Hand-over after the visit to the university's materials laboratory

They glue, coat and bond small parts, and films of grease spoil the joints. They want a benchtop RF plasma cleaner that operators load themselves, one-handed and in gloves, about 30 times a day. Two other laboratories asked for the same, so plan on 200 a year.

- **Room:** 700 mm wide, 700 mm deep and 550 mm high under a shelf, with the door shut and handles included, hoses off. At most 60 kg without pump. It is serviced where it stands.
- **Work:** chamber of at least 4.5 L. It must take a 100 mm wafer lying flat, or parts up to 30 mm tall and 2 kg in all.
- **Plasma:** 13.56 MHz, at least 250 W, for runs of 10 minutes at full power. Argon, oxygen, nitrogen or air, two at a time, each set separately. No corrosive gases.
- **Their pump:** 1.1 L/s, 400 W, KF16 hose, IEC C14 plug. We switch it. Below 10 Pa within 2 minutes.
- **Supplies:** gas in 6 mm tube at 1 bar gauge; one 220 V, 50/60 Hz, 10 A socket for everything.
- **Safety:** metal under full vacuum keeps a factor of 2 on yield. Someone will lean on the open door: take 100 N. No RF with the door open. Emissions to CISPR 11.
- **Place:** dry, clean laboratory at 15 to 30 °C.
- **Cost:** €7,000 at the works, without pump.

Our works does sheet metal, machining, welding and painting. Outside suppliers cover castings, forgings, mouldings, extrusions, plating, glass, technical ceramics, springs, rubber and circuit boards.

# The design

**What vacuum and plasma ask**

Atmosphere presses about 0.1 N on every square millimetre of the chamber. The plasma needs a live electrode above an earthed tray, a matching network between generator and electrode, and metal all round to hold the RF in. Of 250 to 300 W, perhaps a third heats the electrode, which has no air to cool it.

**Chamber above, generator below**

A bought 19-inch generator beside the chamber needs 483 + 269 = 752 mm of width, and the bench gives 700. So I build the generator as a flat drawer, 392 x 92 x 335, under the chamber. The touchscreen sits beside the chamber door and the controls behind it. The cabinet comes to 600 x 500 and stands 495 high on its feet.

**A square chamber**

A round tube of 140 bore and 259 length holds 4.0 L, which is too little. At 160 bore it holds 5.2 L, but tray rails and electrode hangers must then be fitted to a curve. A square bore of 140 gives 5.0 L and flat walls to weld them to.

The price is bending. With 4 mm walls the corner moment is 0.101 x 144² / 12 = 175 N mm per mm, or 66 MPa. Stainless 304 yields at 205 MPa, a factor of 3.1. With 3 mm it is 115 MPa and 1.8, which misses the brief. Two folded U shells are seamed along the sides. The rear wall is 12 mm, so that blind M4 threads fit without reaching the vacuum.

The tray runs in slotted side rails, with pins as a stop after 150 mm. The electrode hangs 60 mm above it.

**A door that finds its own seat**

A door on one fixed hinge touches the seal first on one side and needs careful setting, or a clamp. I hang it in a C-shaped arm with two parallel upright axes, so that it can turn flat to the flange. The atmosphere closes it with 2.3 kN, about 4 N per millimetre of seal. That presses the 4 mm cord into its 3 mm groove, a squeeze of 25%, until metal meets metal. No latch is needed.

The door is 14 mm aluminium. Under the window's groove 5.5 mm remain. Were the whole door that thin, it would see 19 MPa, doubled at the window hole to 38, against a yield of about 275. The 6 mm borosilicate pane sees about 4 MPa. Behind it an earthed, perforated cup keeps the RF in.

**Heat out of the electrode**

Thin insulators would leave the electrode hot. Four alumina pillars, 24 across and 16 long, sit under steel hangers of 24 x 10. Each pair resists about 2.9 K/W, so the four pass 1.4 W/K before contact losses. At 100 W that is some 70 K above the roof. With the roof at 75 °C the electrode reaches about 145 °C, just above the operator's hand. But the 75 °C cut-out sits on the cooler rear wall: it must move to the roof. Because the electrode gets so hot, the door carries a hot-surface label above its window, and the machine comes with clean, heat-proof gloves for loading, to be chosen before release, once the heat of electrode and tray has been measured. The power enters on a copper rod in an alumina sleeve, with its O-rings on the air side of the wall.

**Matching by hand**

An automatic match needs motors, drives and sensing. The cost aim decides for two knobs and a reading of reflected power. A coil of 4 mm copper wire stands in series with the tune capacitor. The load capacitor and two fixed ones of 300 pF go to the case.

Both variable capacitors are stacks of 1 mm aluminium vanes in steatite end plates, 40 mm long. The tune stack has 10 rotor vanes at a pitch of 4, which leaves 1.0 mm of air on each side. The load stack has 16 at 2.5, which leaves 0.25 mm. That is enough for its 173 V peak, but the vanes must be flat, and the stator is set with feeler strips. Insulating shafts lead to the knobs.

**Gas and pump line**

Mass-flow controllers would be easier to repeat, but cost rules them out. Each gas gets a needle valve, a float tube in acrylic and a solenoid valve. A tube releases the gas near the door, so that it crosses the tray on its way to the pump.

The pump line keeps a 16 mm bore, through a bellows-sealed angle valve. Emptying 5.0 L from 100,000 to 10 Pa at 1.1 L/s takes 5.0 / 1.1 x 9.2 = 42 s in the ideal case. A bellows keeps the stray between chamber and frame off the welds. The rear pump port is screwed to a bracket on the frame, so the hose doesn't pull on the sheet.

**Frame and covers**

A shell of 3 mm steel weighs about 39 kg. A frame of 22 x 22 x 2 tube with 1.2 mm skins weighs 25. The heavier shell would take the machine from about 48 to 62 kg, over the limit. A 2 mm shell weighs about the same as the frame and skins, but its sides would carry load and couldn't come off for service. With the frame, sides and rear each come off with four screws.

**Making 200 a year**

That number doesn't pay for press tools or castings. Panels, brackets and generator case are laser cut and folded. Frame tubes are sawn and welded. Vacuum flanges, valve parts and knobs are turned or milled from stock. One exception is the keys, six to a machine, which are moulded in acetal. Ceramics are pressed and fired outside, and ground only where they seal, seat or pass heat.

I buy the 48 V supply, RF amplifier module, PLC, touchscreen, gauge, solenoids, fans, RF connectors and O-rings.

**Order of assembly**

1. Weld and coat the frame; fit floor, generator rails and front panels.
2. Fit flowmeters and touchscreen from inside, and the deck from above.
3. Weld the chamber, fit feedthrough and electrode, and slide it in from the front.
4. Add valve, gauge, pump line, gas manifold and control plate.
5. Pin the door in its arm and hang both.
6. Slide in the finished generator from the front.
7. Close the rear, top and sides.

**Check against the brief**

- Room: met. 611 wide over the hinge and panel screws, 596 deep from door handles to pump port, 495 high.
- Mass: met by estimate, 48 kg; to be weighed.
- Volume: met, 5.0 L.
- Wafer and parts: met. The width between the rails is 120 mm. The lowest place, under the electrode's tab, leaves 36 mm.
- Loading one-handed, in gloves: to be tested, with the heat-proof pair.
- Tray load: met. 20 N at the front edge of the drawn-out tray gives 60 MPa across a row of holes, doubled at their edges to 120, against a yield of about 190. That edge dips about 13 mm, a third of it from play in the rails and the rest from bending.
- Power: the amplifier is rated 300 W; output to be tested.
- Ten-minute runs: a single one to be tested; several in a row, missed. I estimate that the chamber's 75 °C cut-out ends a full-power run after about 16 minutes from cold, if the chamber warms evenly. On the hotter roof it will trip sooner; how soon must be measured. With 30 loads a day the chamber has little time to cool, so long runs in a row may have to wait. Before release the chamber needs forced cooling, sized for 30 full runs a day, which adds cost and mass. Its air flow, fan and duct have still to be worked out from the heat that such a day leaves in the chamber; the model doesn't have them.
- Below 10 Pa in 2 minutes: to be tested; 42 s is the ideal.
- Gases: met. Two channels, each with its own needle and float, fed through 6 mm tube.
- Pump connections: met. KF16 port and a switched IEC outlet at the rear. Oxygen needs PFPE oil in their pump: to be asked.
- Mains: met when running, 950 W with the pump, 4.5 A of 10. The pump's starting current has still to be checked against the 6 A inlet.
- Service in place: to be tested. Sides and rear come off, but the 700 mm leave only about 90 mm beside the machine for hand and driver. What can't be reached there must be made to come out at the front.
- Factor of 2 under vacuum: met in walls (3.1), door (7) and rear wall (17: 0.29 x 0.101 x 140² / 12² = 4 MPa, tripled at its holes to 12, against 205); the bellows are to be tested.
- 100 N on the open door: to be tested. With the load at its pivot, the arm sees about 24 MPa, against 205; the load at the door's far edge is yet to be worked out.
- No RF with the door open: a proximity switch cuts the generator's mains contactor without help from the PLC's program; to be tested.
- CISPR 11: to be tested.
- Place: not shown. How hot generator and cabinet get in a room at 30 °C must be worked out.
- Cost: not costed; the parts have to be priced against €7,000 before release. Manual matching, needle valves and folded sheet serve it.

Weak spots that stay open:

- At 40 Pa the pump removes only 26 mL/min, while a needle passes an estimated 60 at one turn. Fine mixing happens in the first half turn, so the needles need a finer taper.
- The tune capacitor may see 2.5 kV peak across 1.0 mm, which is close to flashover. It needs wider gaps.
- The load capacitor moves about 9 pF per degree, which is coarse: its knob needs a reduction drive.
- The electrode has no shield on its upper side, so some plasma burns above it. It needs an earthed shield close above it.

design.py (build123d, millimetres) builds the pieces and their assembly, and ends with product, the parts list, where each made piece names the folder of its shop programs. Its other words: bodies: what moves as one, the first standing still; joins: how the copies of a body hold; joints: a tree, each at 0 in the pose drawn; stops: copies that meet at the end of a range; springs: their two ends; order: each copy with the way it comes from, and how far; show: about six seconds of the product at work; carries: the load of its use; yearly: how many are made in a year; spec: the ratings, loads, sizes and flows of such a product; drives: what moves each axis; tools: tool points with their payload; harnesses: wires and cables with their ends, holds and runs, cut to length. Part 1 of 7:

FILE: design.py
"""Benchtop RF plasma cleaner: 5 L stainless chamber, 300 W at 13.56 MHz, two gas channels."""

import math

from build123d import *


UP, DOWN, LEFT, RIGHT, FRONT, REAR = (0, 0, 1), (0, 0, -1), (-1, 0, 0), (1, 0, 0), (0, -1, 0), (0, 1, 0)
SIDES = (-1, 1)
STANDING = (Align.CENTER, Align.CENTER, Align.MIN)
HANGING = (Align.CENTER, Align.CENTER, Align.MAX)
FLIP = Rot(180, 0, 0)


def facing(way, at=(0, 0, 0)):
    """A place whose z points along way; its y is up where way is level."""
    return Location(Plane(at, x_dir=(-way[1], way[0], 0) if way[2] == 0 else RIGHT, z_dir=way))


def grid(xs, ys):
    return [(x, y) for x in xs for y in ys]


def corners(x, y):
    return grid((-x, x), (-y, y))


def bolt_circle(d, count, start=90):
    return [(d / 2 * math.cos(a), d / 2 * math.sin(a)) for a in (math.radians(start + 360 * k / count) for k in range(count))]


# Standard parts
PITCH = {2.5: 0.45, 3: 0.5, 4: 0.7, 5: 0.8, 6: 1}  # ISO 261
EDGE, LEAD_IN, REAMING = 0.3, 0.5, 0.3  # broken edges; chamfers that start a thread, a pin or a seal; a reamed hole over its drill
CLEAR = {2.5: 2.9, 3: 3.4, 4: 4.5, 5: 5.5, 6: 6.6}  # ISO 273
CAP_HEAD = {2.5: (4.5, 2.5, 2), 3: (5.5, 3, 2.5), 4: (7, 4, 3), 5: (8.5, 5, 4)}  # ISO 4762: across, high, key
BUTTON_HEAD = {2.5: (4.7, 1.4, 1.5), 3: (5.7, 1.65, 2), 4: (7.6, 2.2, 2.5)}  # ISO 7380: across, high, key
NUT = {3: (5.5, 2.4), 4: (7, 3.2), 5: (8, 4.7), 6: (10, 5.2), 8: (13, 4), 14: (17, 4), 25: (29, 3)}  # flats, high
WASHER = {4: (4.3, 9, 0.8), 5: (5.3, 10, 1), 6: (6.4, 12, 1.6)}  # ISO 7089: bore, outside, thick
CLINCH = {2.5: (4.2, 6.3, 1.5), 3: (4.2, 6.3, 1.5), 4: (5.4, 7.9, 2)}  # hole, body, high
RIVET_NUT_D, RIVET_NUT_HEAD, RIVET_NUT_BULGE, RIVET_NUT_L, RIVET_NUT_THREAD = 6, 7, 8, 8.5, 5  # M4 with a flush head, as set
LOCK_NUT_H, THIN_NUT_H = 5, 2  # M4: ISO 10511, ISO 4035
JACK_POST = (5, 4.5, 6)  # D-sub: flats, high, stud
STANDOFF_D, STANDOFF_L = 4.2, 12  # M3, clinched
GLAND_CORD, GLAND_W = 1.5, 2  # O-rings that seal in a bore, and the width of their grooves
PIPE_D, PIPE_PITCH, PIPE_DEPTH = 9.73, 0.907, 8.5  # G1/8, ISO 228
FITTING_L, FITTING_KNEE, CHECK_VALVE_L, HOSE_D, HOSE_BORE = 19, 14, 34, 6, 4
KF_D, KF_RIM, KF_RECESS, KF_RECESS_DEPTH, KF_TAPER, KF_GAP, KF_LEG = 30, 3, 17.2, 2.5, 15, 3.9, 40  # KF16
KF_TUBE, KF_BORE = 19, 16
KF_ROOT = KF_RIM + (KF_D - KF_TUBE) / 2 * math.tan(math.radians(KF_TAPER))
CLAMP_D, CLAMP_W, CLAMP_BORE, CLAMP_ROOT, CLAMP_BOLT, CLAMP_LUG = 42, 16, 22.5, 34.5, 25, 8
JACK_D, JACK_PITCH, JACK_FLANGE, JACK_FLANGE_T, JACK_NECK_L, JACK_REACH = 29, 1.5, 32, 4, 11, 21  # 7-16 jack, IEC 61169-4
JACK_PIN, JACK_PIN_L, JACK_SLOT, JACK_SLOT_L, JACK_HOLE = 5, 18, 1.1, 6, 17  # its slotted post, and the hole for its insulator
JACK_HOLES = corners(12.35, 12.35)
RF_PLUG_SEAT, RF_PLUG_L = 13, 44

# Frame: welded square tube
WIDTH, DEPTH, HEIGHT = 600, 500, 480
FOOT_D, FOOT_TIP_D, FOOT_H, FOOT_INSET = 26, 22, 15, 16.5
TUBE, TUBE_R = 22, 2
TUBE_WALL, VENT_HOLE = 2, 3
INNER_W, INNER_D, INNER_H = WIDTH - 2 * TUBE, DEPTH - 2 * TUBE, HEIGHT - 2 * TUBE
SILL_Z, TOP_Z, MID_Z = FOOT_H + TUBE, FOOT_H + HEIGHT, FOOT_H + HEIGHT / 2
POST_X = (WIDTH - TUBE) / 2
LOWER_H, CHAMBER_BAY = 190, 225
UPPER_H, SCREEN_BAY = INNER_H - LOWER_H - TUBE, INNER_W - CHAMBER_BAY - TUBE
LOWER_Z, CROSSBAR_Z, UPPER_Z = SILL_Z + LOWER_H / 2, SILL_Z + LOWER_H + TUBE / 2, TOP_Z - TUBE - UPPER_H / 2
CHAMBER_X, SCREEN_BAY_X = (CHAMBER_BAY - INNER_W) / 2, (INNER_W - SCREEN_BAY) / 2
UPRIGHT_X = CHAMBER_X + (CHAMBER_BAY + TUBE) / 2
TAB, TAB_T, TAB_RELIEF, TAB_NOSE = 32, 2, 6, 12  # corner tabs behind the side and rear panels
TAB_BUSH_D, TAB_BUSH_L = 6, 12  # ISO 13918 IT
BEARER, BEARER_T, BEARER_L, BEARER_Z = 20, 4, 464, 245  # angles under the deck

# Panels
SHEET, PANEL_GAP = 1.2, 0.5
PAN_GAP, SHIM_D = 1, 8  # beside a screwed flange: room for the coats and the frame's stray, packed with shims at each screw
PAN_DEPTH, COVER_DEPTH = 20, 10  # flanges of the fixed and of the removable panels
COVER_SCREW_INSET, COVER_HOLE = 18, 4
FRONT_SCREWS, LID_SCREWS = (-70, 70), (-220, 0, 220)  # along the flanges
SIDE_HOLES = corners(INNER_D / 2 - COVER_SCREW_INSET, INNER_H / 2 - COVER_SCREW_INSET)
REAR_HOLES = corners(INNER_W / 2 - COVER_SCREW_INSET, INNER_H / 2 - COVER_SCREW_INSET)
OPENING_W, OPENING_H, OPENING_R = 398, 100, 12
REVEAL_D, REVEAL_TAB, REVEAL_TAB_X, REVEAL_SCREW = 22, 16, 120, 10  # the lining of that opening
WELD_BUSH_D, WELD_BUSH_L, WELD_BUSH_TAP = 5, 25, 8  # ISO 13918 IT
REVEAL_HOLES = corners(REVEAL_TAB_X, OPENING_H / 2 + REVEAL_SCREW)
VENT_W, VENT_L, VENT_PITCH = 4, 40, 10
FLOOR_VENTS, REAR_VENTS = (24, 3), (16, 2)  # slots across, rows
GRILLE_WEB, GRILLE_SPOKES = 3, 6
PLATE = 1.5  # decks, rails and generator case
DECK_W, DECK_D, DECK_LIP = 552, 340, 15
DECK_Y, DECK_Z = TUBE + BEARER_L / 2, BEARER_Z + PLATE
DECK_SCREW_INSET, DECK_SCREWS = 12, (-140, 0, 140)
DECK_HOLES = grid([s * (INNER_W / 2 - DECK_SCREW_INSET) for s in SIDES], DECK_SCREWS)

# Rear panel, seen from behind, about its middle
FAN_AT, FAN, FAN_PITCH, FAN_T, FAN_R = (-128, 135), 120, 105, 25, 5
INLET_AT, INLET_CUT, INLET_PITCH, INLET_L = (-238, 56), (28, 60), 40, 50  # IEC 60320 C14 with fuse, filter and main switch
INLET_MOUTH_Y, INLET_SWITCH_Y, INLET_FLANGE_T = -11, 14, 3
OUTLET_AT, OUTLET_CUT = (-238, 110), (32.5, 25)  # IEC 60320 sheet F for the pump
PANEL_STUD_AT = (-238, 155)  # earth
GAS_INLETS, BULKHEAD_D, BULKHEAD_L = [(235, -165), (-235, -165)], 14, 22

# Touchscreen and power button, about the middle of their panel
SCREEN_X, SCREEN_W, SCREEN_H, GLASS_W, GLASS_H = -23, 209, 134, 170, 96
SCREEN_D, SCREEN_FIX = 34, 45
SCREEN_STRAP_X, SCREEN_EAR = 66.5, 75
STRAP_W, STRAP_END, FLUSH_GAP = 26, 7, 0.2
BUTTON_X, BUTTON_D, BUTTON_THREAD, BUTTON_RING, BUTTON_FACE, BUTTON_PROUD, BUTTON_STROKE = 115, 31, 25, 23, 19, 4, 2

# Chamber, about its axis in the plane of the front panel
BORE, BORE_R, WALL, CHAMBER_L = 140, 12, 4, 240
NECK = BORE + 2 * WALL
LOBE_AT, LOBE_D, LOBE_BLEND = 69, 28, 4
FLANGE, FLANGE_T, FLANGE_PROUD = 2 * LOBE_AT + LOBE_D, 8, 19
LOBE_HOLES, LOBE_TAP = corners(75, 75), 10
SEAL, SEAL_R, SEAL_CORD, GROOVE_DEPTH, GROOVE_ROOT, GROOVE_ANGLE = 152, 18, 4, 3, 7, 60
GROOVE_MOUTH, GROOVE_ENTRY = GROOVE_ROOT - 2 * GROOVE_DEPTH / math.tan(math.radians(GROOVE_ANGLE)), GROOVE_ROOT + 0.2
BACK_T, BACK_LIP, BACK_TAP, WELD_PLAY = 12, 3, 7.5, 0.1
BACK_Y = CHAMBER_L + BACK_T
PUMP_AT, GAUGE_AT, FEED_AT, GAS_AT, WALL_CUTOUT_AT = (-38, -38), (38, -38), (0, 26), (-60, 60), (-42, 26)  # seen from behind
BACK_HOLES = [(-15, -62), (15, -62)]
STUB_L, STUB_PROUD = 42, 30
GAS_TUBE_L, GAS_TUBE_PROUD, UNION_L, UNION_GRIP = 260, 30, 40, 14
STAY_Y, STAY_T, STAY_R, STAY_HOLE = 50, 2, 6, 6.5  # holds the gas tube near its free end
HANGER_D, HANGER_L, HANGERS = 24, 10, grid((-34, 34), (60, 172))
INSULATOR_D, INSULATOR_L, INSULATOR_HOLE = 12, 8, 8
PILLAR_D, PILLAR_L = 24, 16  # with the hangers they lead the electrode's heat to the roof, 1.4 W/K
ELECTRODE_W, ELECTRODE_L, ELECTRODE_T, ELECTRODE_R, ELECTRODE_TAB = 110, 205, 2, 6, 26
ELECTRODE_Z, ELECTRODE_TAB_W = BORE / 2 - HANGER_L - PILLAR_L, 14  # the narrow tab keeps the heat from the feedthrough
TRAY_W, TRAY_HEEL_W, TRAY_L, TRAY_T, TRAY_LIP, TRAY_Z, TRAY_TRAVEL = 128, 135, 230, 2, 14, -20, 150
TRAY_RAIL_W, TRAY_RAIL_H, TRAY_RAIL_L, TRAY_RAIL_Y, TRAY_SLOT, TRAY_SLOT_DEPTH = 10, 12, 220, 120, 2.5, 8
TRAY_FLARE, TRAY_FLARE_L, TRAY_LIFT_L = 1.5, 5, 80
TRAY_PIN_D, TRAY_PIN_L, TRAY_PIN_PROUD, TRAY_PIN_X, TRAY_PIN_Y = 3, 6, 1.6, 4, 101  # the stop that the tray is lifted over to take it out
PERFORATION, PERFORATION_PITCH, TRAY_FIELD, ELECTRODE_FIELD, ELECTRODE_FIELD_Y = 5, 12, (10, 17), (8, 15), -110
WAFER_D, WAFER_T, WAFER_FLAT = 100, 0.525, 32.5  # SEMI M1
FEED_HOLE, SLEEVE_T, SLEEVE_NECK, SLEEVE_NECK_L, SLEEVE_LEAD_IN = 16, 8, 15, 31, 0.8  # RF feedthrough
ROD_D, ROD_REACH, ROD_HEAD_D, ROD_HEAD_L, ROD_END, ROD_SOCKET, ROD_TAP = 8, 32, 20, 4, 19, 6, 7.5
ROD_GLAND_D, ROD_GLAND_Z, COLLAR_D, COLLAR_BORE, COLLAR_T = 5.7, 4, 28, 8.4, 8
BAND_D, BAND_L, SOLDER_PLAY = 6, 5, 0.05  # louvred band that grips the post of the jack
DISC_SPRING_D, DISC_SPRING_BORE, DISC_SPRING_T, DISC_SPRING_H = 31.5, 16.3, 0.8, 1.2  # DIN 2093 C, 1.85 high when free: 650 N as fitted
DISC_SPRING_Z = SLEEVE_T + ROD_HEAD_L + COLLAR_T
WALL_SEAL, ROD_SEAL, FEED_CORD = 20, 5.5, 2
CAN_D, CAN_BORE, CAN_END, CAN_FLANGE, CAN_FLANGE_T, CAN_TAP = 44, 32, 9, 64, 4, 7
CAN_L = DISC_SPRING_Z + DISC_SPRING_H + CAN_END
CAN_HOLES = bolt_circle(54, 3)
BRACKET_W, BRACKET_H, BRACKET_T, BRACKET_FOOT, BRACKET_FEET = 100, 60, 2, 28, [(-35, 17), (35, 17)]

# Door and hinge
DOOR, DOOR_R, DOOR_T, DOOR_CHAMFER = 178, 18, 14, 4.5
WINDOW, RING_D, RING_T = 62, 93, 4
RING_HOLES = bolt_circle(85, 3)
PANE_D, PANE_T, PANE_FLOAT, CUSHION_T, PANE_SEAL, PANE_CORD, PANE_SQUEEZE = 76, 6, 0.25, 0.5, 66, 2.5, 0.2
SCREEN_CUP_D, SCREEN_CUP_T, SCREEN_CUP_L, SCREEN_CUP_WALL, SIGHT_HOLE = 96, 2, 18, 1.5, 4
CUP_HOLES = bolt_circle(87, 3, -90)
SIGHT_HOLES = [(0, 0), *bolt_circle(26, 6, 0), *bolt_circle(50, 12, 15)]
HANDLE_X, HANDLE_ROD, HANDLE_SPAN, HANDLE_PROUD, HANDLE_R = 71.5, 8, 71, 28.5, 15
HANDLE_HOLES = corners(HANDLE_X, HANDLE_SPAN / 2)
HANDLE_SEAT, HANDLE_HOLE = 11, 8.3  # bonded into blind holes: a screw from behind would pass the seal by
WARNING_SIDE, WARNING_T, WARNING_Y = 30, 0.25, 61  # hot-surface label between the window's ring and the door's upper edge
RING_TAP, CUP_TAP, PIVOT_PILOT, PIVOT_TAP, PIVOT_THREAD, RING_COUNTERBORE = 7.5, 7, 6, 10, 9, 5
HINGE_X, HINGE_Y, DOOR_SWING = -287, -24, 205
REACH = CHAMBER_X - HINGE_X
ARM_T, ARM_CORNER_R = 12, 8
ARM_OUTER, ARM_INNER = [(-9, 103.5), (67, 111), (132, 105.5)], [(7, 89.5), (70, 96.5), (115, 92)]
HINGE_SEAT, PIVOT_HEAD_SEAT, PIVOT_HEAD_D, PIVOT_HEAD_T, PIVOT_COUNTERBORE, DRIVER_SLOT = 104.5, 105.5, 8, 2.5, 9.5, 1.2
PIN_D, THRUST_D, THRUST_T = 5, 10, 4
PIN_L, BUSH_D, BUSH_L, BUSH_SEAT_L, BUSH_LEAD_IN, END_FLOAT = 28, 7, 10, 12, 0.2, 0.2
DOOR_SEAT, SPOT_FACE = ARM_INNER[-1][1] - THRUST_T, THRUST_D + 3  # the thrust bearings lie on milled seats
BLOCK_W, BLOCK_H, BLOCK_NOSE, BLOCK_R = 18, 14, 8, 6
BLOCK_LEAF, BLOCK_SCREWS, BLOCK_HIP = 7, (6.5, 15.5), (-15, 12)  # leaf on the outer side of the post
STOP_PIN_L, STOP_REACH, DOWEL_FIT, BUSH_FIT = 20, 16, 0.02, 0.03  # the open arm lies on a pin in each block
STOP_PIN_AT = tuple(Vector(STOP_REACH, -(ARM_T + PIN_D) / 2).rotate(Axis.Z, -DOOR_SWING))[:2]
BLOCK_Z = HINGE_SEAT + THRUST_T + BLOCK_H / 2
SENSOR_AT, SENSOR_D, SENSOR_L, SENSOR_GAP = (-15, -101), 8, 45, 1.5  # door interlock: it sees the lower arm beside the door's pivot, however the door is swivelled
SENSOR_Z = -HINGE_Y - ARM_T / 2 - SENSOR_GAP - SENSOR_L

# Pump line and gas valves
VALVE_STROKE, VALVE_SEAT, SEAT_LAND, SEAT_PROUD = 5, 25, 0.3, 2  # KF16 angle valve, from the face of its inlet
VALVE_D, VALVE_BORE, VALVE_SOCKET, VALVE_TOP, VALVE_FLANGE, VALVE_FLANGE_T = 40, 34, 18, 72, 60, 6
VALVE_FOOT = KF_LEG - VALVE_D / 2
VALVE_BRACKET_W, VALVE_BRACKET_H, VALVE_BRACKET_FEET = 50, 66, [(-15, 17), (15, 17)]
VALVE_HOLES, VALVE_SEAL, VALVE_CORD = bolt_circle(51, 4, 45), 38, 2
VALVE_LID_T, VALVE_SPIGOT, ACTUATOR_PILOT, ACTUATOR_L, ACTUATOR_TAP, ARMATURE_D, ARMATURE_L = 8, 2, 24, 60, 12, 18, 40
POPPET_D, POPPET_T, STEM_D, STEM_END, STEM_TAP = 25, 8, 8, 60, 10  # from the seat
SEAT_DISC_D, SEAT_DISC_T, SEAT_BITE, SEAT_DISC_TAP, SEAT_BOSS, SEAT_DISC_PLAY = 21, 2, 0.25, 8.5, 6, 0.2
SEAT_WASHER = (9, 3.2, 0.8)  # ISO 7093: outside, bore, thick
BRAZE_LAP, BRAZE_PLAY = 3, 0.1  # spigots on which the bellows are brazed
VALVE_BELLOWS_D, VALVE_BELLOWS_BORE, VALVE_SPRING_D, VALVE_SPRING_WIRE = 22, 15, 11.5, 1.2
GUIDE_D, GUIDE_L, GUIDE_FLANGE_T, SLIDING_PLAY, STEM_FLAT_L = 12.5, 7, 2.5, 0.08, 32
VALVE_BELLOWS_L = VALVE_TOP - VALVE_SPIGOT - VALVE_SEAT - POPPET_T
VALVE_SPRING_L = VALVE_TOP + VALVE_LID_T - GUIDE_L - VALVE_SEAT - POPPET_T - BRAZE_LAP
GAUGE_L = 95
ELBOW_R, ELBOW_LEG, BELLOWS_D, BELLOWS_L = 38, 30, 28, 60
CUFF_L, SHOULDER_D, SHOULDER_L = 10, 22, 2
PORT_PLATE, PORT_PLATE_T, PORT_PROUD = 54, 6, 30
PORT_HOLES, PORT_SEAT = bolt_circle(42, 3), -PORT_PROUD - TUBE
PORT_BRACKET_W, PORT_BRACKET_T, PORT_BRACKET_R, PORT_BRACKET_SCREWS = 80, 3, 4, (-28, 28)
MANIFOLD_X, MANIFOLD_Y, MANIFOLD_L, MANIFOLD_W, MANIFOLD_H = 35, 200, 100, 40, 30
STATIONS, STATION_THREAD, STATION_TAP, STATION_DEPTH, ORIFICE = (-32, 0, 32), 12, 8, 12, 1.5
NOZZLE_D, NOZZLE_H, STATION_FEED, FINE_PITCH, PLUG_CORD = 4, 1, 3, 1, 1.5
GALLERY_D, GALLERY_L, GALLERY_Z, STATION_INLET_Z = 8, 86, 8, 19.5
MANIFOLD_HOLES = [(-16, 13), (16, 13)]
PLUNGER_D, PLUNGER_L, PLUNGER_STROKE = 7, 28, 1.5

# Flowmeters, about the middle of their face
METER_X, METER_W, METER_H, METER_EAR, METER_PORT = 246.5, 29, 115, 76, 42
METER_D, METER_AXIS, METER_FIX, METER_TAP, METER_STRAP_H = 43, 22, 20, 10, 123
FLOAT_D, FLOAT_Z, FLOAT_RISE, TAPER = 3, -26, 60, (3.05, 3.25)
METER_TICKS, TICK_LENGTHS, TICK_DEPTH, PASSAGE = 21, (9, 5), 0.2, 2
FLOAT_REST = FLOAT_Z - math.sqrt(FLOAT_D**2 - PASSAGE**2) / 2
TICKS = [(FLOAT_Z + k * FLOAT_RISE / (METER_TICKS - 1), TICK_LENGTHS[k % 2]) for k in range(METER_TICKS)]
NEEDLE_BORE, NEEDLE_SEAT, NEEDLE_THREAD, NEEDLE_PITCH, NEEDLE_TURNS, NEEDLE_STEM = 6, 26, 5, 0.5, 6, 4
NEEDLE_GLAND_D, NEEDLE_PLAY, NEEDLE_SHANK, NEEDLE_TAPER, NEEDLE_TAPER_L = 3.6, 0.04, 4, 1 / 50, 2.5
SEAT_BUSH_D, SEAT_BUSH_BORE, SEAT_BUSH_L, SEAT_BUSH_FIT = 3, 1, 4, 0.05
INSERT_D, INSERT_L, INSERT_SEAL, INSERT_GLAND_D = 14, 12, 11.5, 11.7  # brass inserts, sealed in the acrylic by O-rings
INSERT_HEAD, INSERT_RECESS, INSERT_COLLAR, INSERT_TAIL, INSERT_FLATS = 18, 18.5, 2, 6, 14  # the strap traps their collars and keys their flats
SEAT_GLANDS, PORT_GLAND = (6 - METER_AXIS, -6 - METER_AXIS), 7 - METER_D
BONNET_D, BONNET_L, BONNET_FLATS, BONNET_FLATS_L = 14, 5, 12, 4
BONNET_THREAD, BONNET_DEPTH, BONNET_PILOT, BONNET_PILOT_L = 10, 9, 11, 2
PLUG_THREAD, PLUG_DEPTH, PLUG_HEAD_D, PLUG_HEAD_T, PLUG_SEAL = 5, 13, 13, 3.5, 6
FLOW_KNOB_D, FLOW_KNOB_L, FLOW_KNOB_AT, FLOW_KNOB_DISH = 19, 12, 6, (10, 0.5)
FLOW_KNOB_BORE, FLOW_KNOB_SCREW = 9, 4.5

# Generator front, about its middle
FASCIA_W, FASCIA_H, FASCIA_R, FASCIA_T = OPENING_W - 2 * PANEL_GAP, OPENING_H - 2 * PANEL_GAP, OPENING_R - PANEL_GAP, 2
GRIP_X, GRIP_ROD, GRIP_SPAN, GRIP_PROUD, GRIP_R = 190, 10, 74, 35, 15
ROCKER_AT, ROCKER_CUT, ROCKER_L, ROCKER_SWING = (-141, 3.5), (22, 28), 20, 20
ROCKER_BEZEL, ROCKER_SUNK = (26, 32, 2), 3
DISPLAY_AT, DISPLAY_W, DISPLAY_H = (-79, -10), 74, 44
KEY, KEY_PROUD, KEY_STROKE = 14, 2, 0.3
KEY_WALL, KEY_BOSS, KEY_SOCKET, KEY_DRAFT, KEY_BOSS_DRAFT, KEY_SKIRT, KEY_SKIRT_H = 1.6, 5, 2.5, 1, 0.6, 16.4, 5.2
KEYS = [*grid((-11, 8), (8, -25.5)), *grid((30, 52), (-25.5,))]
POWER_KNOB_AT, POWER_KNOB_D, POWER_KNOB_L = (43, 4.5), 35, 8
DIMPLE_AT, DIMPLE_BALL, DIMPLE_DEPTH = bolt_circle(22, 1, 135)[0], 12, 1.5
POWER_KNOB_BORE, POWER_KNOB_SCREW, POWER_KNOB_SINK, MATCH_KNOB_SCREW, KNOB_CAP_T = 6, 3.5, 8, 5, 1
TUNE_X, LOAD_X, MATCH_Z = 103, 152, 5
SKIRT_D, SKIRT_T, MATCH_KNOB_D, MATCH_KNOB_L, KNOB_CAP_D, KNOB_GAP = 35, 2, 24, 10, 18, 0.5
FLUTE_D, FLUTE_DEPTH, FLUTE_COUNT, TUNE_POINTER = 10, 1.5, 6, 90
FLUTES = bolt_circle(MATCH_KNOB_D + FLUTE_D - 2 * FLUTE_DEPTH, FLUTE_COUNT, 0)
PANEL_BUSH_D, PANEL_BUSH_BARB, PANEL_BUSH_L, SHAFT_HOLE, GRIP_TAP = 7.2, 7.8, 3.2, 8.5, 8
POINTER_W, POINTER_L, POINTER_Z = 1, 4, 0.8
DIAL_R, DIAL_TICK, DIAL_TICK_W, DIAL_TICK_DEPTH, DIAL_TICKS, DIAL_SWEEP = 22, 3, 0.4, 0.3, 11, 340

# Generator case and inside: x and z from the middle of the front, y back from its face
CASE_W, CASE_H, CASE_D, CASE_LIP = 392, 92, 335, 18
CASE_FLOOR = PLATE - CASE_H / 2
CASE_LIP_L, CASE_SCREWS, CASE_SCREW_Z, COVER_LIFT = 250, (60, 170, 280), -35, 4
TOP_VENTS_AT, TOP_VENTS, SUPPLY_VENTS_Y, SUPPLY_VENTS, COIL_VENTS = (-65, 55), 20, 110, 14, 10
WALL_FLANGE, WALL_FLANGE_L, WALL_SCREW_INSET, WALL_SCREWS = 16, 366, 10, range(-175, 176, 70)  # the cover is screwed to the front and rear walls
PARTITION_X, PARTITION_Y, PARTITION_L, PARTITION_SCREWS, PARTITION_SCREW_INSET = 64, 176, 282, (-120, 0, 120), 11
GROMMET_AT, GROMMET_D, GROMMET_BORE = (-24, 22), 13, 9
BOARD_T, BOARD_R, BOARD_HOLE, BOARD_X, BOARD_W, BOARD_H = 1.6, 2, 3.2, -31, 184, 80
DISPLAY_HEADER_X, DISPLAY_PINS, HEADER_PITCH, ENCODER_LUG, ENCODER_LUG_HOLE = 34, 8, 2.54, 5.6, 2.2
BOARD_Y = FASCIA_T + STANDOFF_L
BOARD_HOLES = [(-118, 33), (-30, 33), (55, 33), (-30, -34), (19, -8), (56, -9)]
SWITCH, SWITCH_H, SWITCH_STEM, SWITCH_TOP = 12, 3.5, 3.5, 7.3
SUPPLY_AT, SUPPLY_SIZE, SUPPLY_BAY, SUPPLY_HOLES = (-147, 186), (81, 232, 31), 12, corners(15, 100)
SINK_AT, SINK_L, SINK_H, SINK_BASE = (-30, 195), 180, 45, 10
FIN_T, FIN_H, FIN_PITCH, FIN_COUNT = 0.8, 34, 4, 29
SINK_W = (FIN_COUNT - 1) * FIN_PITCH + FIN_T
SINK_SCREWS, SINK_TAP = (-62, 0, 62), 6.5
HOOD_Z, AIR_DUCT_FOOT, FAN_LEAD_AT = 41, 17, (313.5, -20)  # the air duct rises to a hood over the fan
AIR_DUCT_FEET = grid([SINK_AT[0] + s * (SINK_W / 2 + 10) for s in SIDES], (125, 290))
AMP_Y, AMP_SIZE, AMP_HOLES = 35, (100, 90, 5), corners(44, 38)
AMP_CASE, AMP_PORT_Z, AMP_INPUT_Y, AMP_OUTPUT_X, SMA_D, SMA_L = (78, 84, 20), 17, 25, -32, 6.35, 8
COUPLER_Y, COUPLER_SIZE, COUPLER_HOLES, COUPLER_LIFT = -58, (100, 56), corners(45, 23), 6
LINE_X, LINE_Y, BRAID_PITCH, COAX_HOLE = 44, 8, 7.8, 1.6  # where the coaxial cables are soldered in
FILTER_WIRE, FILTER_R, FILTER_PITCH, FILTER_TURNS = 1.6, 7.3, 2.2, 9.5  # air coils of the low-pass filter, about 0.65 microhenries
FILTER_L, FILTER_AXIS, FILTER_LEG, FILTER_HOLE = FILTER_PITCH * FILTER_TURNS, 13, 14.5, 1.9
FILTERS = [(-26, 6, 0), (2, 10, -90)]  # x, y, turn: square to each other, so that they don't couple
CUTOUT_AT, CUTOUT_STUD = (0, -20), 5
CASE_FAN, CASE_FAN_PITCH = 80, 71.5
CASE_INLET_AT, CASE_INLET_CUT, CASE_INLET_L = (160, 18), (27.5, 20), 17  # IEC 60320 C14, seen from behind
REMOTE_AT, REMOTE_CUT, REMOTE_CUT_R, REMOTE_PITCH = (105, 18), (20.5, 11.4), 3.4, 25  # D-sub 9, IEC 60807
CASE_STUD_AT = (182, -12)  # earth
SHAFT_D, SHAFT_FLAT, HUB_D, HUB_COLLAR = 6, 0.5, 8, 12  # variable capacitors
ROTOR_R, VANE_T, STACK_L, TUNE_VANES, LOAD_VANES = 32, 1, 40, 10, 16
TUNE_PITCH, LOAD_PITCH = STACK_L / TUNE_VANES, STACK_L / LOAD_VANES
STATOR_W, STATOR_H, STATOR_DROP, STATOR_NOTCH, STATOR_ROD_L, STATOR_HOLE, STATOR_SPACER_D = 66, 37, 2, 10, 90, 4.2, 8
STATOR_RODS = [(s * (LOAD_X - TUNE_X) / 2, -30) for s in SIDES]
END_PLATE_W, END_PLATE_T, END_PLATE_TOP, END_PLATE_FEET, FIRED_PLAY = 68, 8, 12, (-14, 14), 0.8
FOOT_WEB, FOOT_WINDOW, LEAF_WEB = 6, (7.6, 6), 4  # ceramic under the nuts of the base screws, their windows, ceramic under the leaf's nuts
ROTOR_BUSH_D, ROTOR_BUSH_FLANGE_T, ROTOR_FLOAT = 8, 1, 1.5  # the front bush alone locates the rotor
STATOR_TRIM = 1.7  # between the nuts of a plate and those of the stator, which is set on its rods for even gaps
PLATE_CLAMP = WASHER[4][2] + THIN_NUT_H
SHAFT_HEIGHT = MATCH_Z - CASE_FLOOR
STACK_START = END_PLATE_T + PLATE_CLAMP + STATOR_TRIM + THIN_NUT_H
STACK_END = STACK_START + STACK_L + VANE_T
CAPACITOR_L = STACK_END + STACK_START
COUPLING_D, COUPLING_L = 14, 22
DRAG_SPRING_D, DRAG_SPRING_WIRE, DRAG_SPRING_L = 9, 0.8, 6.4  # the coupling is set against it; its drag holds the rotor against its weight
SHAFT_NOSE = WASHER[6][2] + DRAG_SPRING_L + COUPLING_L / 2
JOURNAL, KNOB_ROD, COUPLING_FLAT, KNOB_FLAT = SHAFT_D - 0.08, SHAFT_D - 0.1, COUPLING_L / 2 - 1, 7
ROTOR_COLLAR = END_PLATE_T + ROTOR_BUSH_FLANGE_T
ROTOR_SHOULDER = CAPACITOR_L - ROTOR_COLLAR - ROTOR_FLOAT
ROTOR_THREAD = ROTOR_SHOULDER - 8
LEAF_W, LEAF_T, LEAF_R, LEAF_RISE, LEAF_TIP, LEAF_SCREWS = 14, 0.5, 1, 6, 4, (-20, -30)
STRAP_T, OUTPUT_DROP, GROUND_FOOT = 1, 11, 12
COIL_WIRE, COIL_L, COIL_TURNS, COIL_LEG = 4, 84, 9.5, 35  # 1.8 microhenries in its case
COIL_R, COIL_PITCH = (LOAD_X - TUNE_X) / 2, COIL_L / COIL_TURNS
TERMINAL_D, TERMINAL_L, TERMINAL_EYE, TERMINAL_TAP = 9, 22, 16, 9
LOAD_Y = 45
COIL_Y = LOAD_Y + CAPACITOR_L + PLATE_CLAMP + TERMINAL_EYE
TUNE_Y = COIL_Y + COIL_L + TERMINAL_EYE + PLATE_CLAMP
PADDER_D, PADDER_H, PADDER_TAP, PADDER_XS, PADDER_REACH = 20, 28, 6, (46, 70), 14  # fixed capacitors beside the load capacitor
LINK_Z, LINK_TONGUE = CAPACITOR_L + PLATE_CLAMP, 11
RUNNER_X, RUNNER_Y, RUNNER_L, RUNNER_FOOT, RUNNER_LEDGE, RUNNER_LIP = 172, 215, 370, 20, 29, 9  # rails under the generator
RUNNER_H = LOWER_Z - CASE_H / 2 - FOOT_H - SHEET
RUNNER_FEET = grid((-11,), (-165, 0, 165))
STOP_X, STOP_W, STOP_LEG, STOP_HOLE = 185, 18, 22, 14

# Control plate, seen from the right, about the middle of its rail
CONTROL_X, CONTROL_W, CONTROL_H, CONTROL_FOOT, CONTROL_RAIL_Z = 130, 320, 205, 25, 105
CONTROL_FEET, CONTROL_FOOT_HOLE = (-130, 0, 130), 15
DIN_W, DIN_H, DIN_BASE, DIN_L, DIN_SCREWS = 35, 7.5, 27, 316, (-140, 140)  # EN 60715 TH35
DUCT_W, DUCT_H, DUCT_L, DUCT_AT, DUCT_SCREWS, DUCT_SLOT, DUCT_PITCH = 25, 40, 310, 84, (-120, 120), 8, 12.5
DUCT_BEAD, DUCT_LID_T = 0.5, 1
BREAKER_X, CONTACTOR_XS, DC_SUPPLY_X, PLC_X, DISTRIBUTOR_XS = 82, (54, 35), 4, -66, (-140, -124)
BREAKER_W, CONTACTOR_W, DC_SUPPLY_W, PLC_W, DISTRIBUTOR_W, TERMINAL_W, END_STOP_W = 36, 18, 40, 96, 16, 5.2, 8
TERMINAL_XS = [104 + k * TERMINAL_W for k in range(9)]  # L, N and PE for generator, inlet and pump
END_STOPS = (DISTRIBUTOR_XS[0] - (DISTRIBUTOR_W + END_STOP_W) / 2, TERMINAL_XS[-1] + (TERMINAL_W + END_STOP_W) / 2)

# Wiring on the deck, about its middle
EARTH_STUD, EARTH_STUD_AT, DECK_GROMMET_AT, LUG_T = 5, (245, 125), (205, 95), 1
SIDE_STUDS, EARTH_TAB_AT, EARTH_TAB_L = grid((-245, 245), (60,)), (0, 45), 10  # for the earth leads of the side panels
MOUNT, MOUNT_H, MOUNT_TUNNEL = 19, 4.5, 5
DECK_MOUNTS = {"plate": (68, -150, 50), "front": (-30, -152, 90), "middle": (-125, -152, 90), "valves": (-82, -45, 0),
               "side": (-82, 45, 0), "rear": (-82, 156, 0), "coils": (-30, 10, -90), "back": (45, 65, -45), "fan": (80, 145, 0), "gauge lead": (-150, 157, 65)}  # x, y, turn
CORD_MOUNTS = {"cord left": (-115, 150), "cord middle": (-20, 135), "cord right": (70, 110)}  # under the deck
FLOOR_MOUNT_X, FLOOR_MOUNT_YS = 240, {"rear": 360, "middle": 270, "front": 180}  # for the gas hoses
WALL_MOUNT_AT = (222, -35)  # on the chamber's side, for the leads of its cut-out
CROSSBAR_MOUNT_XS = {"outer": (-160, 160), "inner": (-48, 85)}


# Features


def block(x0, x1, y0, y1, z0, z1, mode=Mode.ADD):
    with Locations(((x0 + x1) / 2, (y0 + y1) / 2, (z0 + z1) / 2)):
        Box(abs(x1 - x0), abs(y1 - y0), abs(z1 - z0), mode=mode)


def slab(w, h, z0, z1, mode=Mode.ADD):
    block(-w / 2, w / 2, -h / 2, h / 2, z0, z1, mode)


def disc(d, z0, z1, mode=Mode.ADD):
    with Locations((0, 0, (z0 + z1) / 2)):
        Cylinder(d / 2, abs(z1 - z0), mode=mode)


def spots(place, points, z=0):
    return [place * Pos(x, y, z) for x, y in points]


def holes(place, points, d, depth):
    """Holes that go in against the z of place."""
    with Locations(*spots(place, points)):
        Cylinder(d / 2, depth, align=HANGING, mode=Mode.SUBTRACT)


def hole(place, d, depth):
    holes(place, [(0, 0)], d, depth)


def tap_drill(d, pitch=None):
    return round(20 * (d - (pitch or PITCH[d]))) / 20


def tapped(place, points, d, depth, pitch=None):
    """Blind threads, drilled three pitches deeper."""
    holes(place, points, d, depth)
    holes(place, points, tap_drill(d, pitch), depth + 3 * (pitch or PITCH[d]))


def mouths(place, points, d, size=EDGE):
    """Chamfers the mouths of holes."""
    with Locations(*spots(place, points)):
        Cone(d / 2, d / 2 + size, size, align=HANGING, mode=Mode.SUBTRACT)


def relief(d, pitch):
    """Diameter and width of the groove in which a thread runs out."""
    return round(d - 1.4 * pitch, 1), max(1.5, 2 * pitch)


def windows(place, points, w, h, depth, r=0.5):
    with BuildSketch(Plane(place)) as cut:
        with Locations(*points):
            RectangleRounded(w, h, r)
    extrude(cut.sketch, amount=-depth, mode=Mode.SUBTRACT)


def vents(place, across, rows, depth):
    with BuildSketch(Plane(place)) as cut:
        with GridLocations(VENT_PITCH, VENT_L + VENT_PITCH, across, rows):
            SlotOverall(VENT_L, VENT_W, rotation=90)
    extrude(cut.sketch, amount=-depth, mode=Mode.SUBTRACT)


def grille(place, fan, depth):
    """Rings of slots before a fan of that size, from its rim to its hub."""
    pitch = VENT_W + GRILLE_WEB
    with BuildSketch(Plane(place)) as cut:
        for r in range((fan - VENT_W) // 2 - GRILLE_WEB, fan // 7, -pitch):
            end = 180 / GRILLE_SPOKES - math.degrees(pitch / 2 / r)
            with PolarLocations(0, GRILLE_SPOKES):
                SlotArc(Edge.make_circle(r, start_angle=-end, end_angle=end), VENT_W)
    extrude(cut.sketch, amount=-depth, mode=Mode.SUBTRACT)


def hexagon(flats, z0, z1, mode=Mode.ADD):
    with BuildSketch(Plane.XY.offset(z0)) as section:
        RegularPolygon(flats / 2, 6, major_radius=False)
    extrude(section.sketch, amount=z1 - z0, mode=mode)


def turned(*points, place=Location(), mode=Mode.ADD):
    """Revolves an outline of (diameter, z) about the z of place."""
    with BuildSketch(Plane(place * Plane.XZ.location)) as section:
        Polygon(*[(d / 2, z) for d, z in points], align=None)
    revolve(section.sketch, Axis(place), mode=mode)


def folded(plane, points, t, length, r=None):
    """Sheet with square bends, its length centred on plane. The points follow one face; the metal lies to their left."""
    r = r or t
    path = [Vector(p) for p in points]
    ways = [(b - a).normalized() for a, b in zip(path, path[1:])]
    lefts = [Vector(-w.Y, w.X) * t for w in ways]
    back = [path[0] + lefts[0], *(p + a + b for p, a, b in zip(path[1:], lefts, lefts[1:])), path[-1] + lefts[-1]]
    with BuildSketch(plane) as section:
        Polygon(*path, *back[::-1], align=None)
        for k, (a, b) in enumerate(zip(ways, ways[1:]), 1):
            for corner, radius in zip((path[k], back[k]), (r + t, r) if a.cross(b).Z > 0 else (r, r + t)):
                fillet(section.vertices().sort_by_distance(corner)[0], radius)
    extrude(section.sketch, amount=length / 2, both=True)


def pan(w, h, depth):
    """A panel with its face at z = 0 and four flanges folded back; the corners are notched."""
    for plane, span, length in ((Plane.XZ, w, h), (Plane.YZ, h, w)):
        folded(plane, [(span / 2, -depth), (span / 2, 0), (-span / 2, 0), (-span / 2, -depth)], SHEET, length - 4 * SHEET)


def bow(rod, span, proud, r, seat=0):
    """A handle of bent rod that stands on z = 0, its legs apart along y."""
    with BuildLine(Plane.YZ) as path:
        FilletPolyline((-span / 2, -seat), (-span / 2, proud), (span / 2, proud), (span / 2, -seat), radius=r)
    with BuildSketch(Plane((0, -span / 2, -seat))) as section:
        Circle(rod / 2)
    sweep(section.sketch, path.line)


def gland(bore, cord, squeeze=0.25):
    """Outside diameter and depth of a face groove for an O-ring."""
    return round(bore + 2.8 * cord, 1), round((1 - squeeze) * cord, 1)


def seal_groove(place, bore, *ring):
    """Its inner wall backs the O-ring on the vacuum side."""
    outer, depth = gland(bore, *ring)
    turned((bore, 0), (outer, 0), (outer, -depth), (bore, -depth), place=place, mode=Mode.SUBTRACT)


def kf_flange(length, place=Location()):
    """A KF16 flange (ISO 2861) with its face at z = 0 and its tube behind it."""
    turned((KF_RECESS, 0), (KF_D, 0), (KF_D, -KF_RIM), (KF_TUBE, -KF_ROOT), (KF_TUBE, -length), (KF_BORE, -length),
           (KF_BORE, -KF_RECESS_DEPTH), (KF_RECESS, -KF_RECESS_DEPTH), place=place)


def shaft_flat(d, z0, z1, side=-1):
    """A flat toward -y or +y, for a set screw or a D-hole."""
    block(-d, d, side * d, side * (d / 2 - SHAFT_FLAT), z0, z1, Mode.SUBTRACT)


def neck(d, width, z):
    """A turned groove from z upward."""
    turned((d, z), (2 * d, z), (2 * d, z + width), (d, z + width), mode=Mode.SUBTRACT)


def spanner_flats(across, z0, z1):
    for s in SIDES:
        block(-across, across, s * across / 2, s * across, z0, z1, Mode.SUBTRACT)


# Places of the modules

FLOOR = facing(DOWN, (0, DEPTH / 2, FOOT_H))
TOP = Pos(0, DEPTH / 2, TOP_Z)
SIDE_PANELS = [facing((s, 0, 0), (s * WIDTH / 2, DEPTH / 2, MID_Z)) for s in SIDES]
REAR_PANEL = facing(REAR, (0, DEPTH, MID_Z))
LOWER_PANEL = facing(FRONT, (0, 0, LOWER_Z))
CHAMBER_PANEL = facing(FRONT, (CHAMBER_X, 0, UPPER_Z))
SCREEN_PANEL = facing(FRONT, (SCREEN_BAY_X, 0, UPPER_Z))
TOUCHSCREEN, POWER_BUTTON = SCREEN_PANEL * Pos(SCREEN_X, 0), SCREEN_PANEL * Pos(BUTTON_X, 0)
METERS = [LOWER_PANEL * Pos(s * METER_X, 0) for s in SIDES]
NEEDLES, METER_OUTLETS = ([meter * Pos(0, s * METER_PORT) for meter in METERS] for s in SIDES)
DECK = Pos(0, DECK_Y, DECK_Z)
CHAMBER = Pos(CHAMBER_X, 0, UPPER_Z)
BACK = CHAMBER * facing(REAR, (0, BACK_Y, 0))
FEED = BACK * Pos(*FEED_AT)
ELECTRODE_Y = BACK_Y - ROD_REACH
TRAY = CHAMBER * Pos(0, CHAMBER_L - TRAY_L / 2, TRAY_Z)
DOOR_AT = CHAMBER_PANEL * Pos(0, 0, FLANGE_PROUD)
PANE_Z = DOOR_T - CUSHION_T - PANE_T
HINGE, PIVOT = Pos(HINGE_X, HINGE_Y, UPPER_Z), Pos(CHAMBER_X, HINGE_Y, UPPER_Z)
VALVE = BACK * Pos(*PUMP_AT, STUB_PROUD + KF_GAP)
POPPET, VALVE_LID = VALVE * Pos(0, 0, VALVE_SEAT), VALVE * Pos(0, 0, VALVE_TOP)
ACTUATOR = VALVE_LID * Pos(0, 0, VALVE_LID_T)
VALVE_BRACKET = Pos(VALVE.position.X, VALVE_LID.position.Y - VALVE_FLANGE_T, DECK_Z) * Rot(0, 0, 180)
GAUGE = BACK * Pos(*GAUGE_AT, STUB_PROUD + KF_GAP)
FORELINE = Pos(VALVE.position + Vector(KF_LEG + KF_GAP, KF_LEG, 0))
BELLOWS = FORELINE * facing(REAR, (STUB_L + ELBOW_LEG + ELBOW_R, ELBOW_LEG + ELBOW_R + CUFF_L, 0))
PORT_AT = (-BELLOWS.position.X, BELLOWS.position.Z - MID_Z)
PORT_L = DEPTH + PORT_PROUD - BELLOWS.position.Y - BELLOWS_L
PORT_RAIL = Pos(0, DEPTH - 1.5 * TUBE, BEARER_Z + TUBE / 2)
PORT_RISE = BELLOWS.position.Z - PORT_RAIL.position.Z
KF_JOINTS = [VALVE * Pos(0, 0, -KF_GAP / 2) * Rot(0, 0, 90), GAUGE * Pos(0, 0, -KF_GAP / 2) * Rot(0, 0, -90), FORELINE * facing(RIGHT, (-KF_GAP / 2, 0, 0))]
MANIFOLD = Pos(MANIFOLD_X, MANIFOLD_Y, DECK_Z)
CONTROLS = facing(RIGHT, (CONTROL_X, DECK_Y, DECK_Z + CONTROL_RAIL_Z))
GENERATOR = Pos(0, PAN_DEPTH, LOWER_Z)
FASCIA = GENERATOR * facing(FRONT)
CASE_BACK = facing(REAR, (0, CASE_D, 0))
CASE_FAN_AT, OUTPUT_AT = (-SINK_AT[0], 0), (-TUNE_X, MATCH_Z - OUTPUT_DROP - STRAP_T / 2)
SUPPLY = GENERATOR * Pos(*SUPPLY_AT, CASE_FLOOR)
SINK = GENERATOR * Pos(*SINK_AT, CASE_FLOOR + SINK_H)
AIR_DUCT, COUPLER = GENERATOR * Pos(SINK_AT[0], 0), SINK * Pos(0, COUPLER_Y, COUPLER_LIFT)
AMPLIFIER, AMP_INPUT = SINK * Pos(0, AMP_Y), facing(RIGHT, (AMP_CASE[0] / 2, AMP_INPUT_Y, AMP_PORT_Z))
CAPACITORS = [GENERATOR * facing(REAR, (x, y, MATCH_Z)) for x, y in ((TUNE_X, TUNE_Y), (LOAD_X, LOAD_Y))]
RF_JACKS = [FEED * Pos(0, 0, CAN_L), GENERATOR * CASE_BACK * Pos(*OUTPUT_AT)]
RUNNERS = [Pos(s * RUNNER_X, RUNNER_Y, FOOT_H + SHEET) * Rot(0, 0, 90 - 90 * s) for s in SIDES]

# Hole patterns that two pieces share
FLOOR_NUTS = [(s * (RUNNER_X + x), DEPTH / 2 - RUNNER_Y - y) for s in SIDES for x, y in RUNNER_FEET]
PIVOT_HOLES = [facing((0, s, 0), (0, s * DOOR_SEAT, -HINGE_Y - FLANGE_PROUD)) for s in SIDES]
METER_TOP = facing(REAR, (0, METER_H / 2, -METER_AXIS))
SCREEN_EARS = [(SCREEN_X + x, y) for x, y in corners(SCREEN_STRAP_X, SCREEN_EAR)]
DECK_NUTS = [*((CHAMBER_X + x, BACK_Y + y - DECK_Y) for x, y in BRACKET_FEET),
             *((VALVE_BRACKET.position.X - x, VALVE_BRACKET.position.Y - y - DECK_Y) for x, y in VALVE_BRACKET_FEET),
             *((MANIFOLD_X + x, MANIFOLD_Y + y - DECK_Y) for x, y in MANIFOLD_HOLES),
             *grid((CONTROL_X - CONTROL_FOOT_HOLE,), CONTROL_FEET)]
PORT_RAIL_HOLES = [BELLOWS.position.X + x for x in PORT_BRACKET_SCREWS]
CONTROL_NUTS = [*grid(DIN_SCREWS, (0,)), *grid(DUCT_SCREWS, (-DUCT_AT, DUCT_AT))]
WALL_HOLES = [*grid(WALL_SCREWS, (FASCIA_T + WALL_SCREW_INSET,)),
              *grid([x for x in WALL_SCREWS if abs(x - SINK_AT[0]) > SINK_W / 2], (CASE_D - WALL_SCREW_INSET,))]  # none over the fan's hood
PARTITION_HOLES = [(PARTITION_X - PARTITION_SCREW_INSET, PARTITION_Y + y) for y in PARTITION_SCREWS]
GROUND_HOLE = (LOAD_X, LOAD_Y + CAPACITOR_L + LEAF_T + GROUND_FOOT)
PADDER_HOLES = [(LOAD_X - x, LOAD_Y + LINK_Z + PADDER_REACH) for x in PADDER_XS]
CASE_M3 = [*((SUPPLY_AT[0] + x, SUPPLY_AT[1] + y) for x, y in SUPPLY_HOLES), *AIR_DUCT_FEET, *PARTITION_HOLES, GROUND_HOLE]
CASE_M4 = [(x + u, y + v) for x, y in ((TUNE_X, TUNE_Y), (LOAD_X, LOAD_Y)) for u, v in grid(END_PLATE_FEET, (END_PLATE_T / 2, CAPACITOR_L - END_PLATE_T / 2))]
SINK_EDGES = [facing((s, 0, 0), (s * SINK_W / 2, 0, -SINK_BASE / 2)) for s in SIDES]
FAN_GROMMET = facing(LEFT, (-SINK_W / 2 - PLATE, *FAN_LEAD_AT))
FILTER_COILS = [Pos(x, y, FILTER_AXIS) * Rot(0, 0, turn) * facing(RIGHT, (-FILTER_L / 2, 0, 0)) * Rot(0, 0, 180) for x, y, turn in FILTERS]

FILTER_HOLES = [[tuple((place * Pos(*leg)).position)[:2] for leg in ((FILTER_R, 0, 0), (-FILTER_R, 0, FILTER_L))] for place in FILTER_COILS]


# Frame


def tube(length):
    """Square tube along x, centred."""
    with BuildSketch(Plane.YZ) as section:
        RectangleRounded(TUBE, TUBE, TUBE_R)
        Rectangle(TUBE - 2 * TUBE_WALL, TUBE - 2 * TUBE_WALL, mode=Mode.SUBTRACT)
    extrude(section.sketch, amount=length / 2, both=True)


def mitres(length):
    for s in SIDES:
        split(bisect_by=Plane((s * length / 2, -TUBE / 2, 0), z_dir=(-s, -1, 0)))


def tube_wall(way):
    return facing(way, (0, way[1] * TUBE / 2, 0))


def rivet_holes(way, points):
    """For rivet nuts in the tube's wall that faces +y or -y; the points are (x, z)."""
    points = [(-way[1] * x, z) for x, z in points]
    holes(tube_wall(way), points, RIVET_NUT_D, TUBE_WALL)
    mouths(tube_wall(way), points, RIVET_NUT_D, (RIVET_NUT_HEAD - RIVET_NUT_D) / 2)


def make_base_rail():
    with BuildPart() as rail:
        tube(WIDTH)
        mitres(WIDTH)
        rivet_holes(REAR, grid(LID_SCREWS, (0,)))
    return rail.part


def make_base_side_rail():
    with BuildPart() as rail:
        tube(DEPTH)
        mitres(DEPTH)
    return rail.part


POST_L = HEIGHT - TUBE
POST_Z = SILL_Z + POST_L / 2
POST_HOLES = [z + d - POST_Z for z in (LOWER_Z, UPPER_Z) for d in FRONT_SCREWS]
HINGE_POST_HOLES = grid([UPPER_Z + s * BLOCK_Z - POST_Z for s in SIDES], [y - TUBE / 2 for y in BLOCK_SCREWS])


def make_post():
    with BuildPart() as post:
        tube(POST_L)
        rivet_holes(REAR, grid(POST_HOLES, (0,)))
    return post.part


def make_hinge_post():
    with BuildPart() as post:
        add(make_post())
        rivet_holes(FRONT, HINGE_POST_HOLES)
    return post.part


def make_cross_rail():
    """The holes take rivet nuts in the two top rails; in the crossbar they only vent it for welding."""
    with BuildPart() as rail:
        tube(INNER_W)
        rivet_holes(REAR, grid(LID_SCREWS, (0,)))
    return rail.part


def make_port_rail():
    """Lies across the deck's bearers and carries the pump port."""
    with BuildPart() as rail:
        tube(DECK_W)
        rivet_holes(REAR, grid(PORT_RAIL_HOLES, (0,)))
    return rail.part


def make_top_side_rail():
    with BuildPart() as rail:
        tube(INNER_D)
        hole(tube_wall(REAR), VENT_HOLE, TUBE_WALL)
    return rail.part


def make_upright():
    with BuildPart() as upright:
        tube(UPPER_H)
        for way in (FRONT, REAR):
            rivet_holes(way, grid(FRONT_SCREWS, (0,)))
    return upright.part


def make_post_cap():
    with BuildPart() as cap:
        slab(TUBE - 2 * TUBE_WALL, TUBE - 2 * TUBE_WALL, -TAB_T, 0)
    return cap.part


def make_corner_tab():
    with BuildPart() as tab:
        with BuildSketch() as outline:
            Rectangle(TAB, TAB, align=Align.MIN)
            chamfer(outline.vertices().sort_by_distance((0, 0))[0], TAB_RELIEF)
            chamfer(outline.vertices().sort_by_distance((TAB, TAB))[0], TAB_NOSE)
        extrude(amount=TAB_T)
    return tab.part


def make_deck_bearer():
    with BuildPart() as bearer:
        with BuildSketch(Plane.XZ):
            Polygon((0, 0), (0, -BEARER), (BEARER_T, -BEARER), (BEARER_T, -BEARER_T), (BEARER, -BEARER_T), (BEARER, 0), align=None)
        extrude(amount=BEARER_L / 2, both=True)
        holes(Pos(), grid((DECK_SCREW_INSET,), DECK_SCREWS), 4, BEARER_T)
    return bearer.part


# Panels


def lid_pan():
    """Top or floor, screwed through its front and rear flanges."""
    pan(INNER_W - 2 * PANEL_GAP, INNER_D - 2 * PAN_GAP, PAN_DEPTH)
    for s in SIDES:
        holes(facing((0, s, 0), (0, s * (INNER_D / 2 - PAN_GAP), -TUBE / 2)), grid(LID_SCREWS, (0,)), CLEAR[4], SHEET)


def front_pan(w, h):
    """A front panel for an opening of w by h, screwed through its side flanges."""
    pan(w - 2 * PAN_GAP, h - 2 * PANEL_GAP, PAN_DEPTH)
    for s in SIDES:
        holes(facing((s, 0, 0), (s * (w / 2 - PAN_GAP), 0, -TUBE / 2)), grid(FRONT_SCREWS, (0,)), CLEAR[4], SHEET)


def make_top_panel():
    with BuildPart() as panel:
        lid_pan()
    return panel.part


def make_floor():
    with BuildPart() as panel:
        lid_pan()
        holes(Pos(), FLOOR_NUTS, CLINCH[4][0], SHEET)
        vents(Pos(0, INNER_D / 4), *FLOOR_VENTS, SHEET)
    return panel.part


def make_side_panel():
    with BuildPart() as panel:
        pan(INNER_D - 2 * PANEL_GAP, INNER_H - 2 * PANEL_GAP, COVER_DEPTH)
        holes(Pos(), SIDE_HOLES, COVER_HOLE, SHEET)
    return panel.part
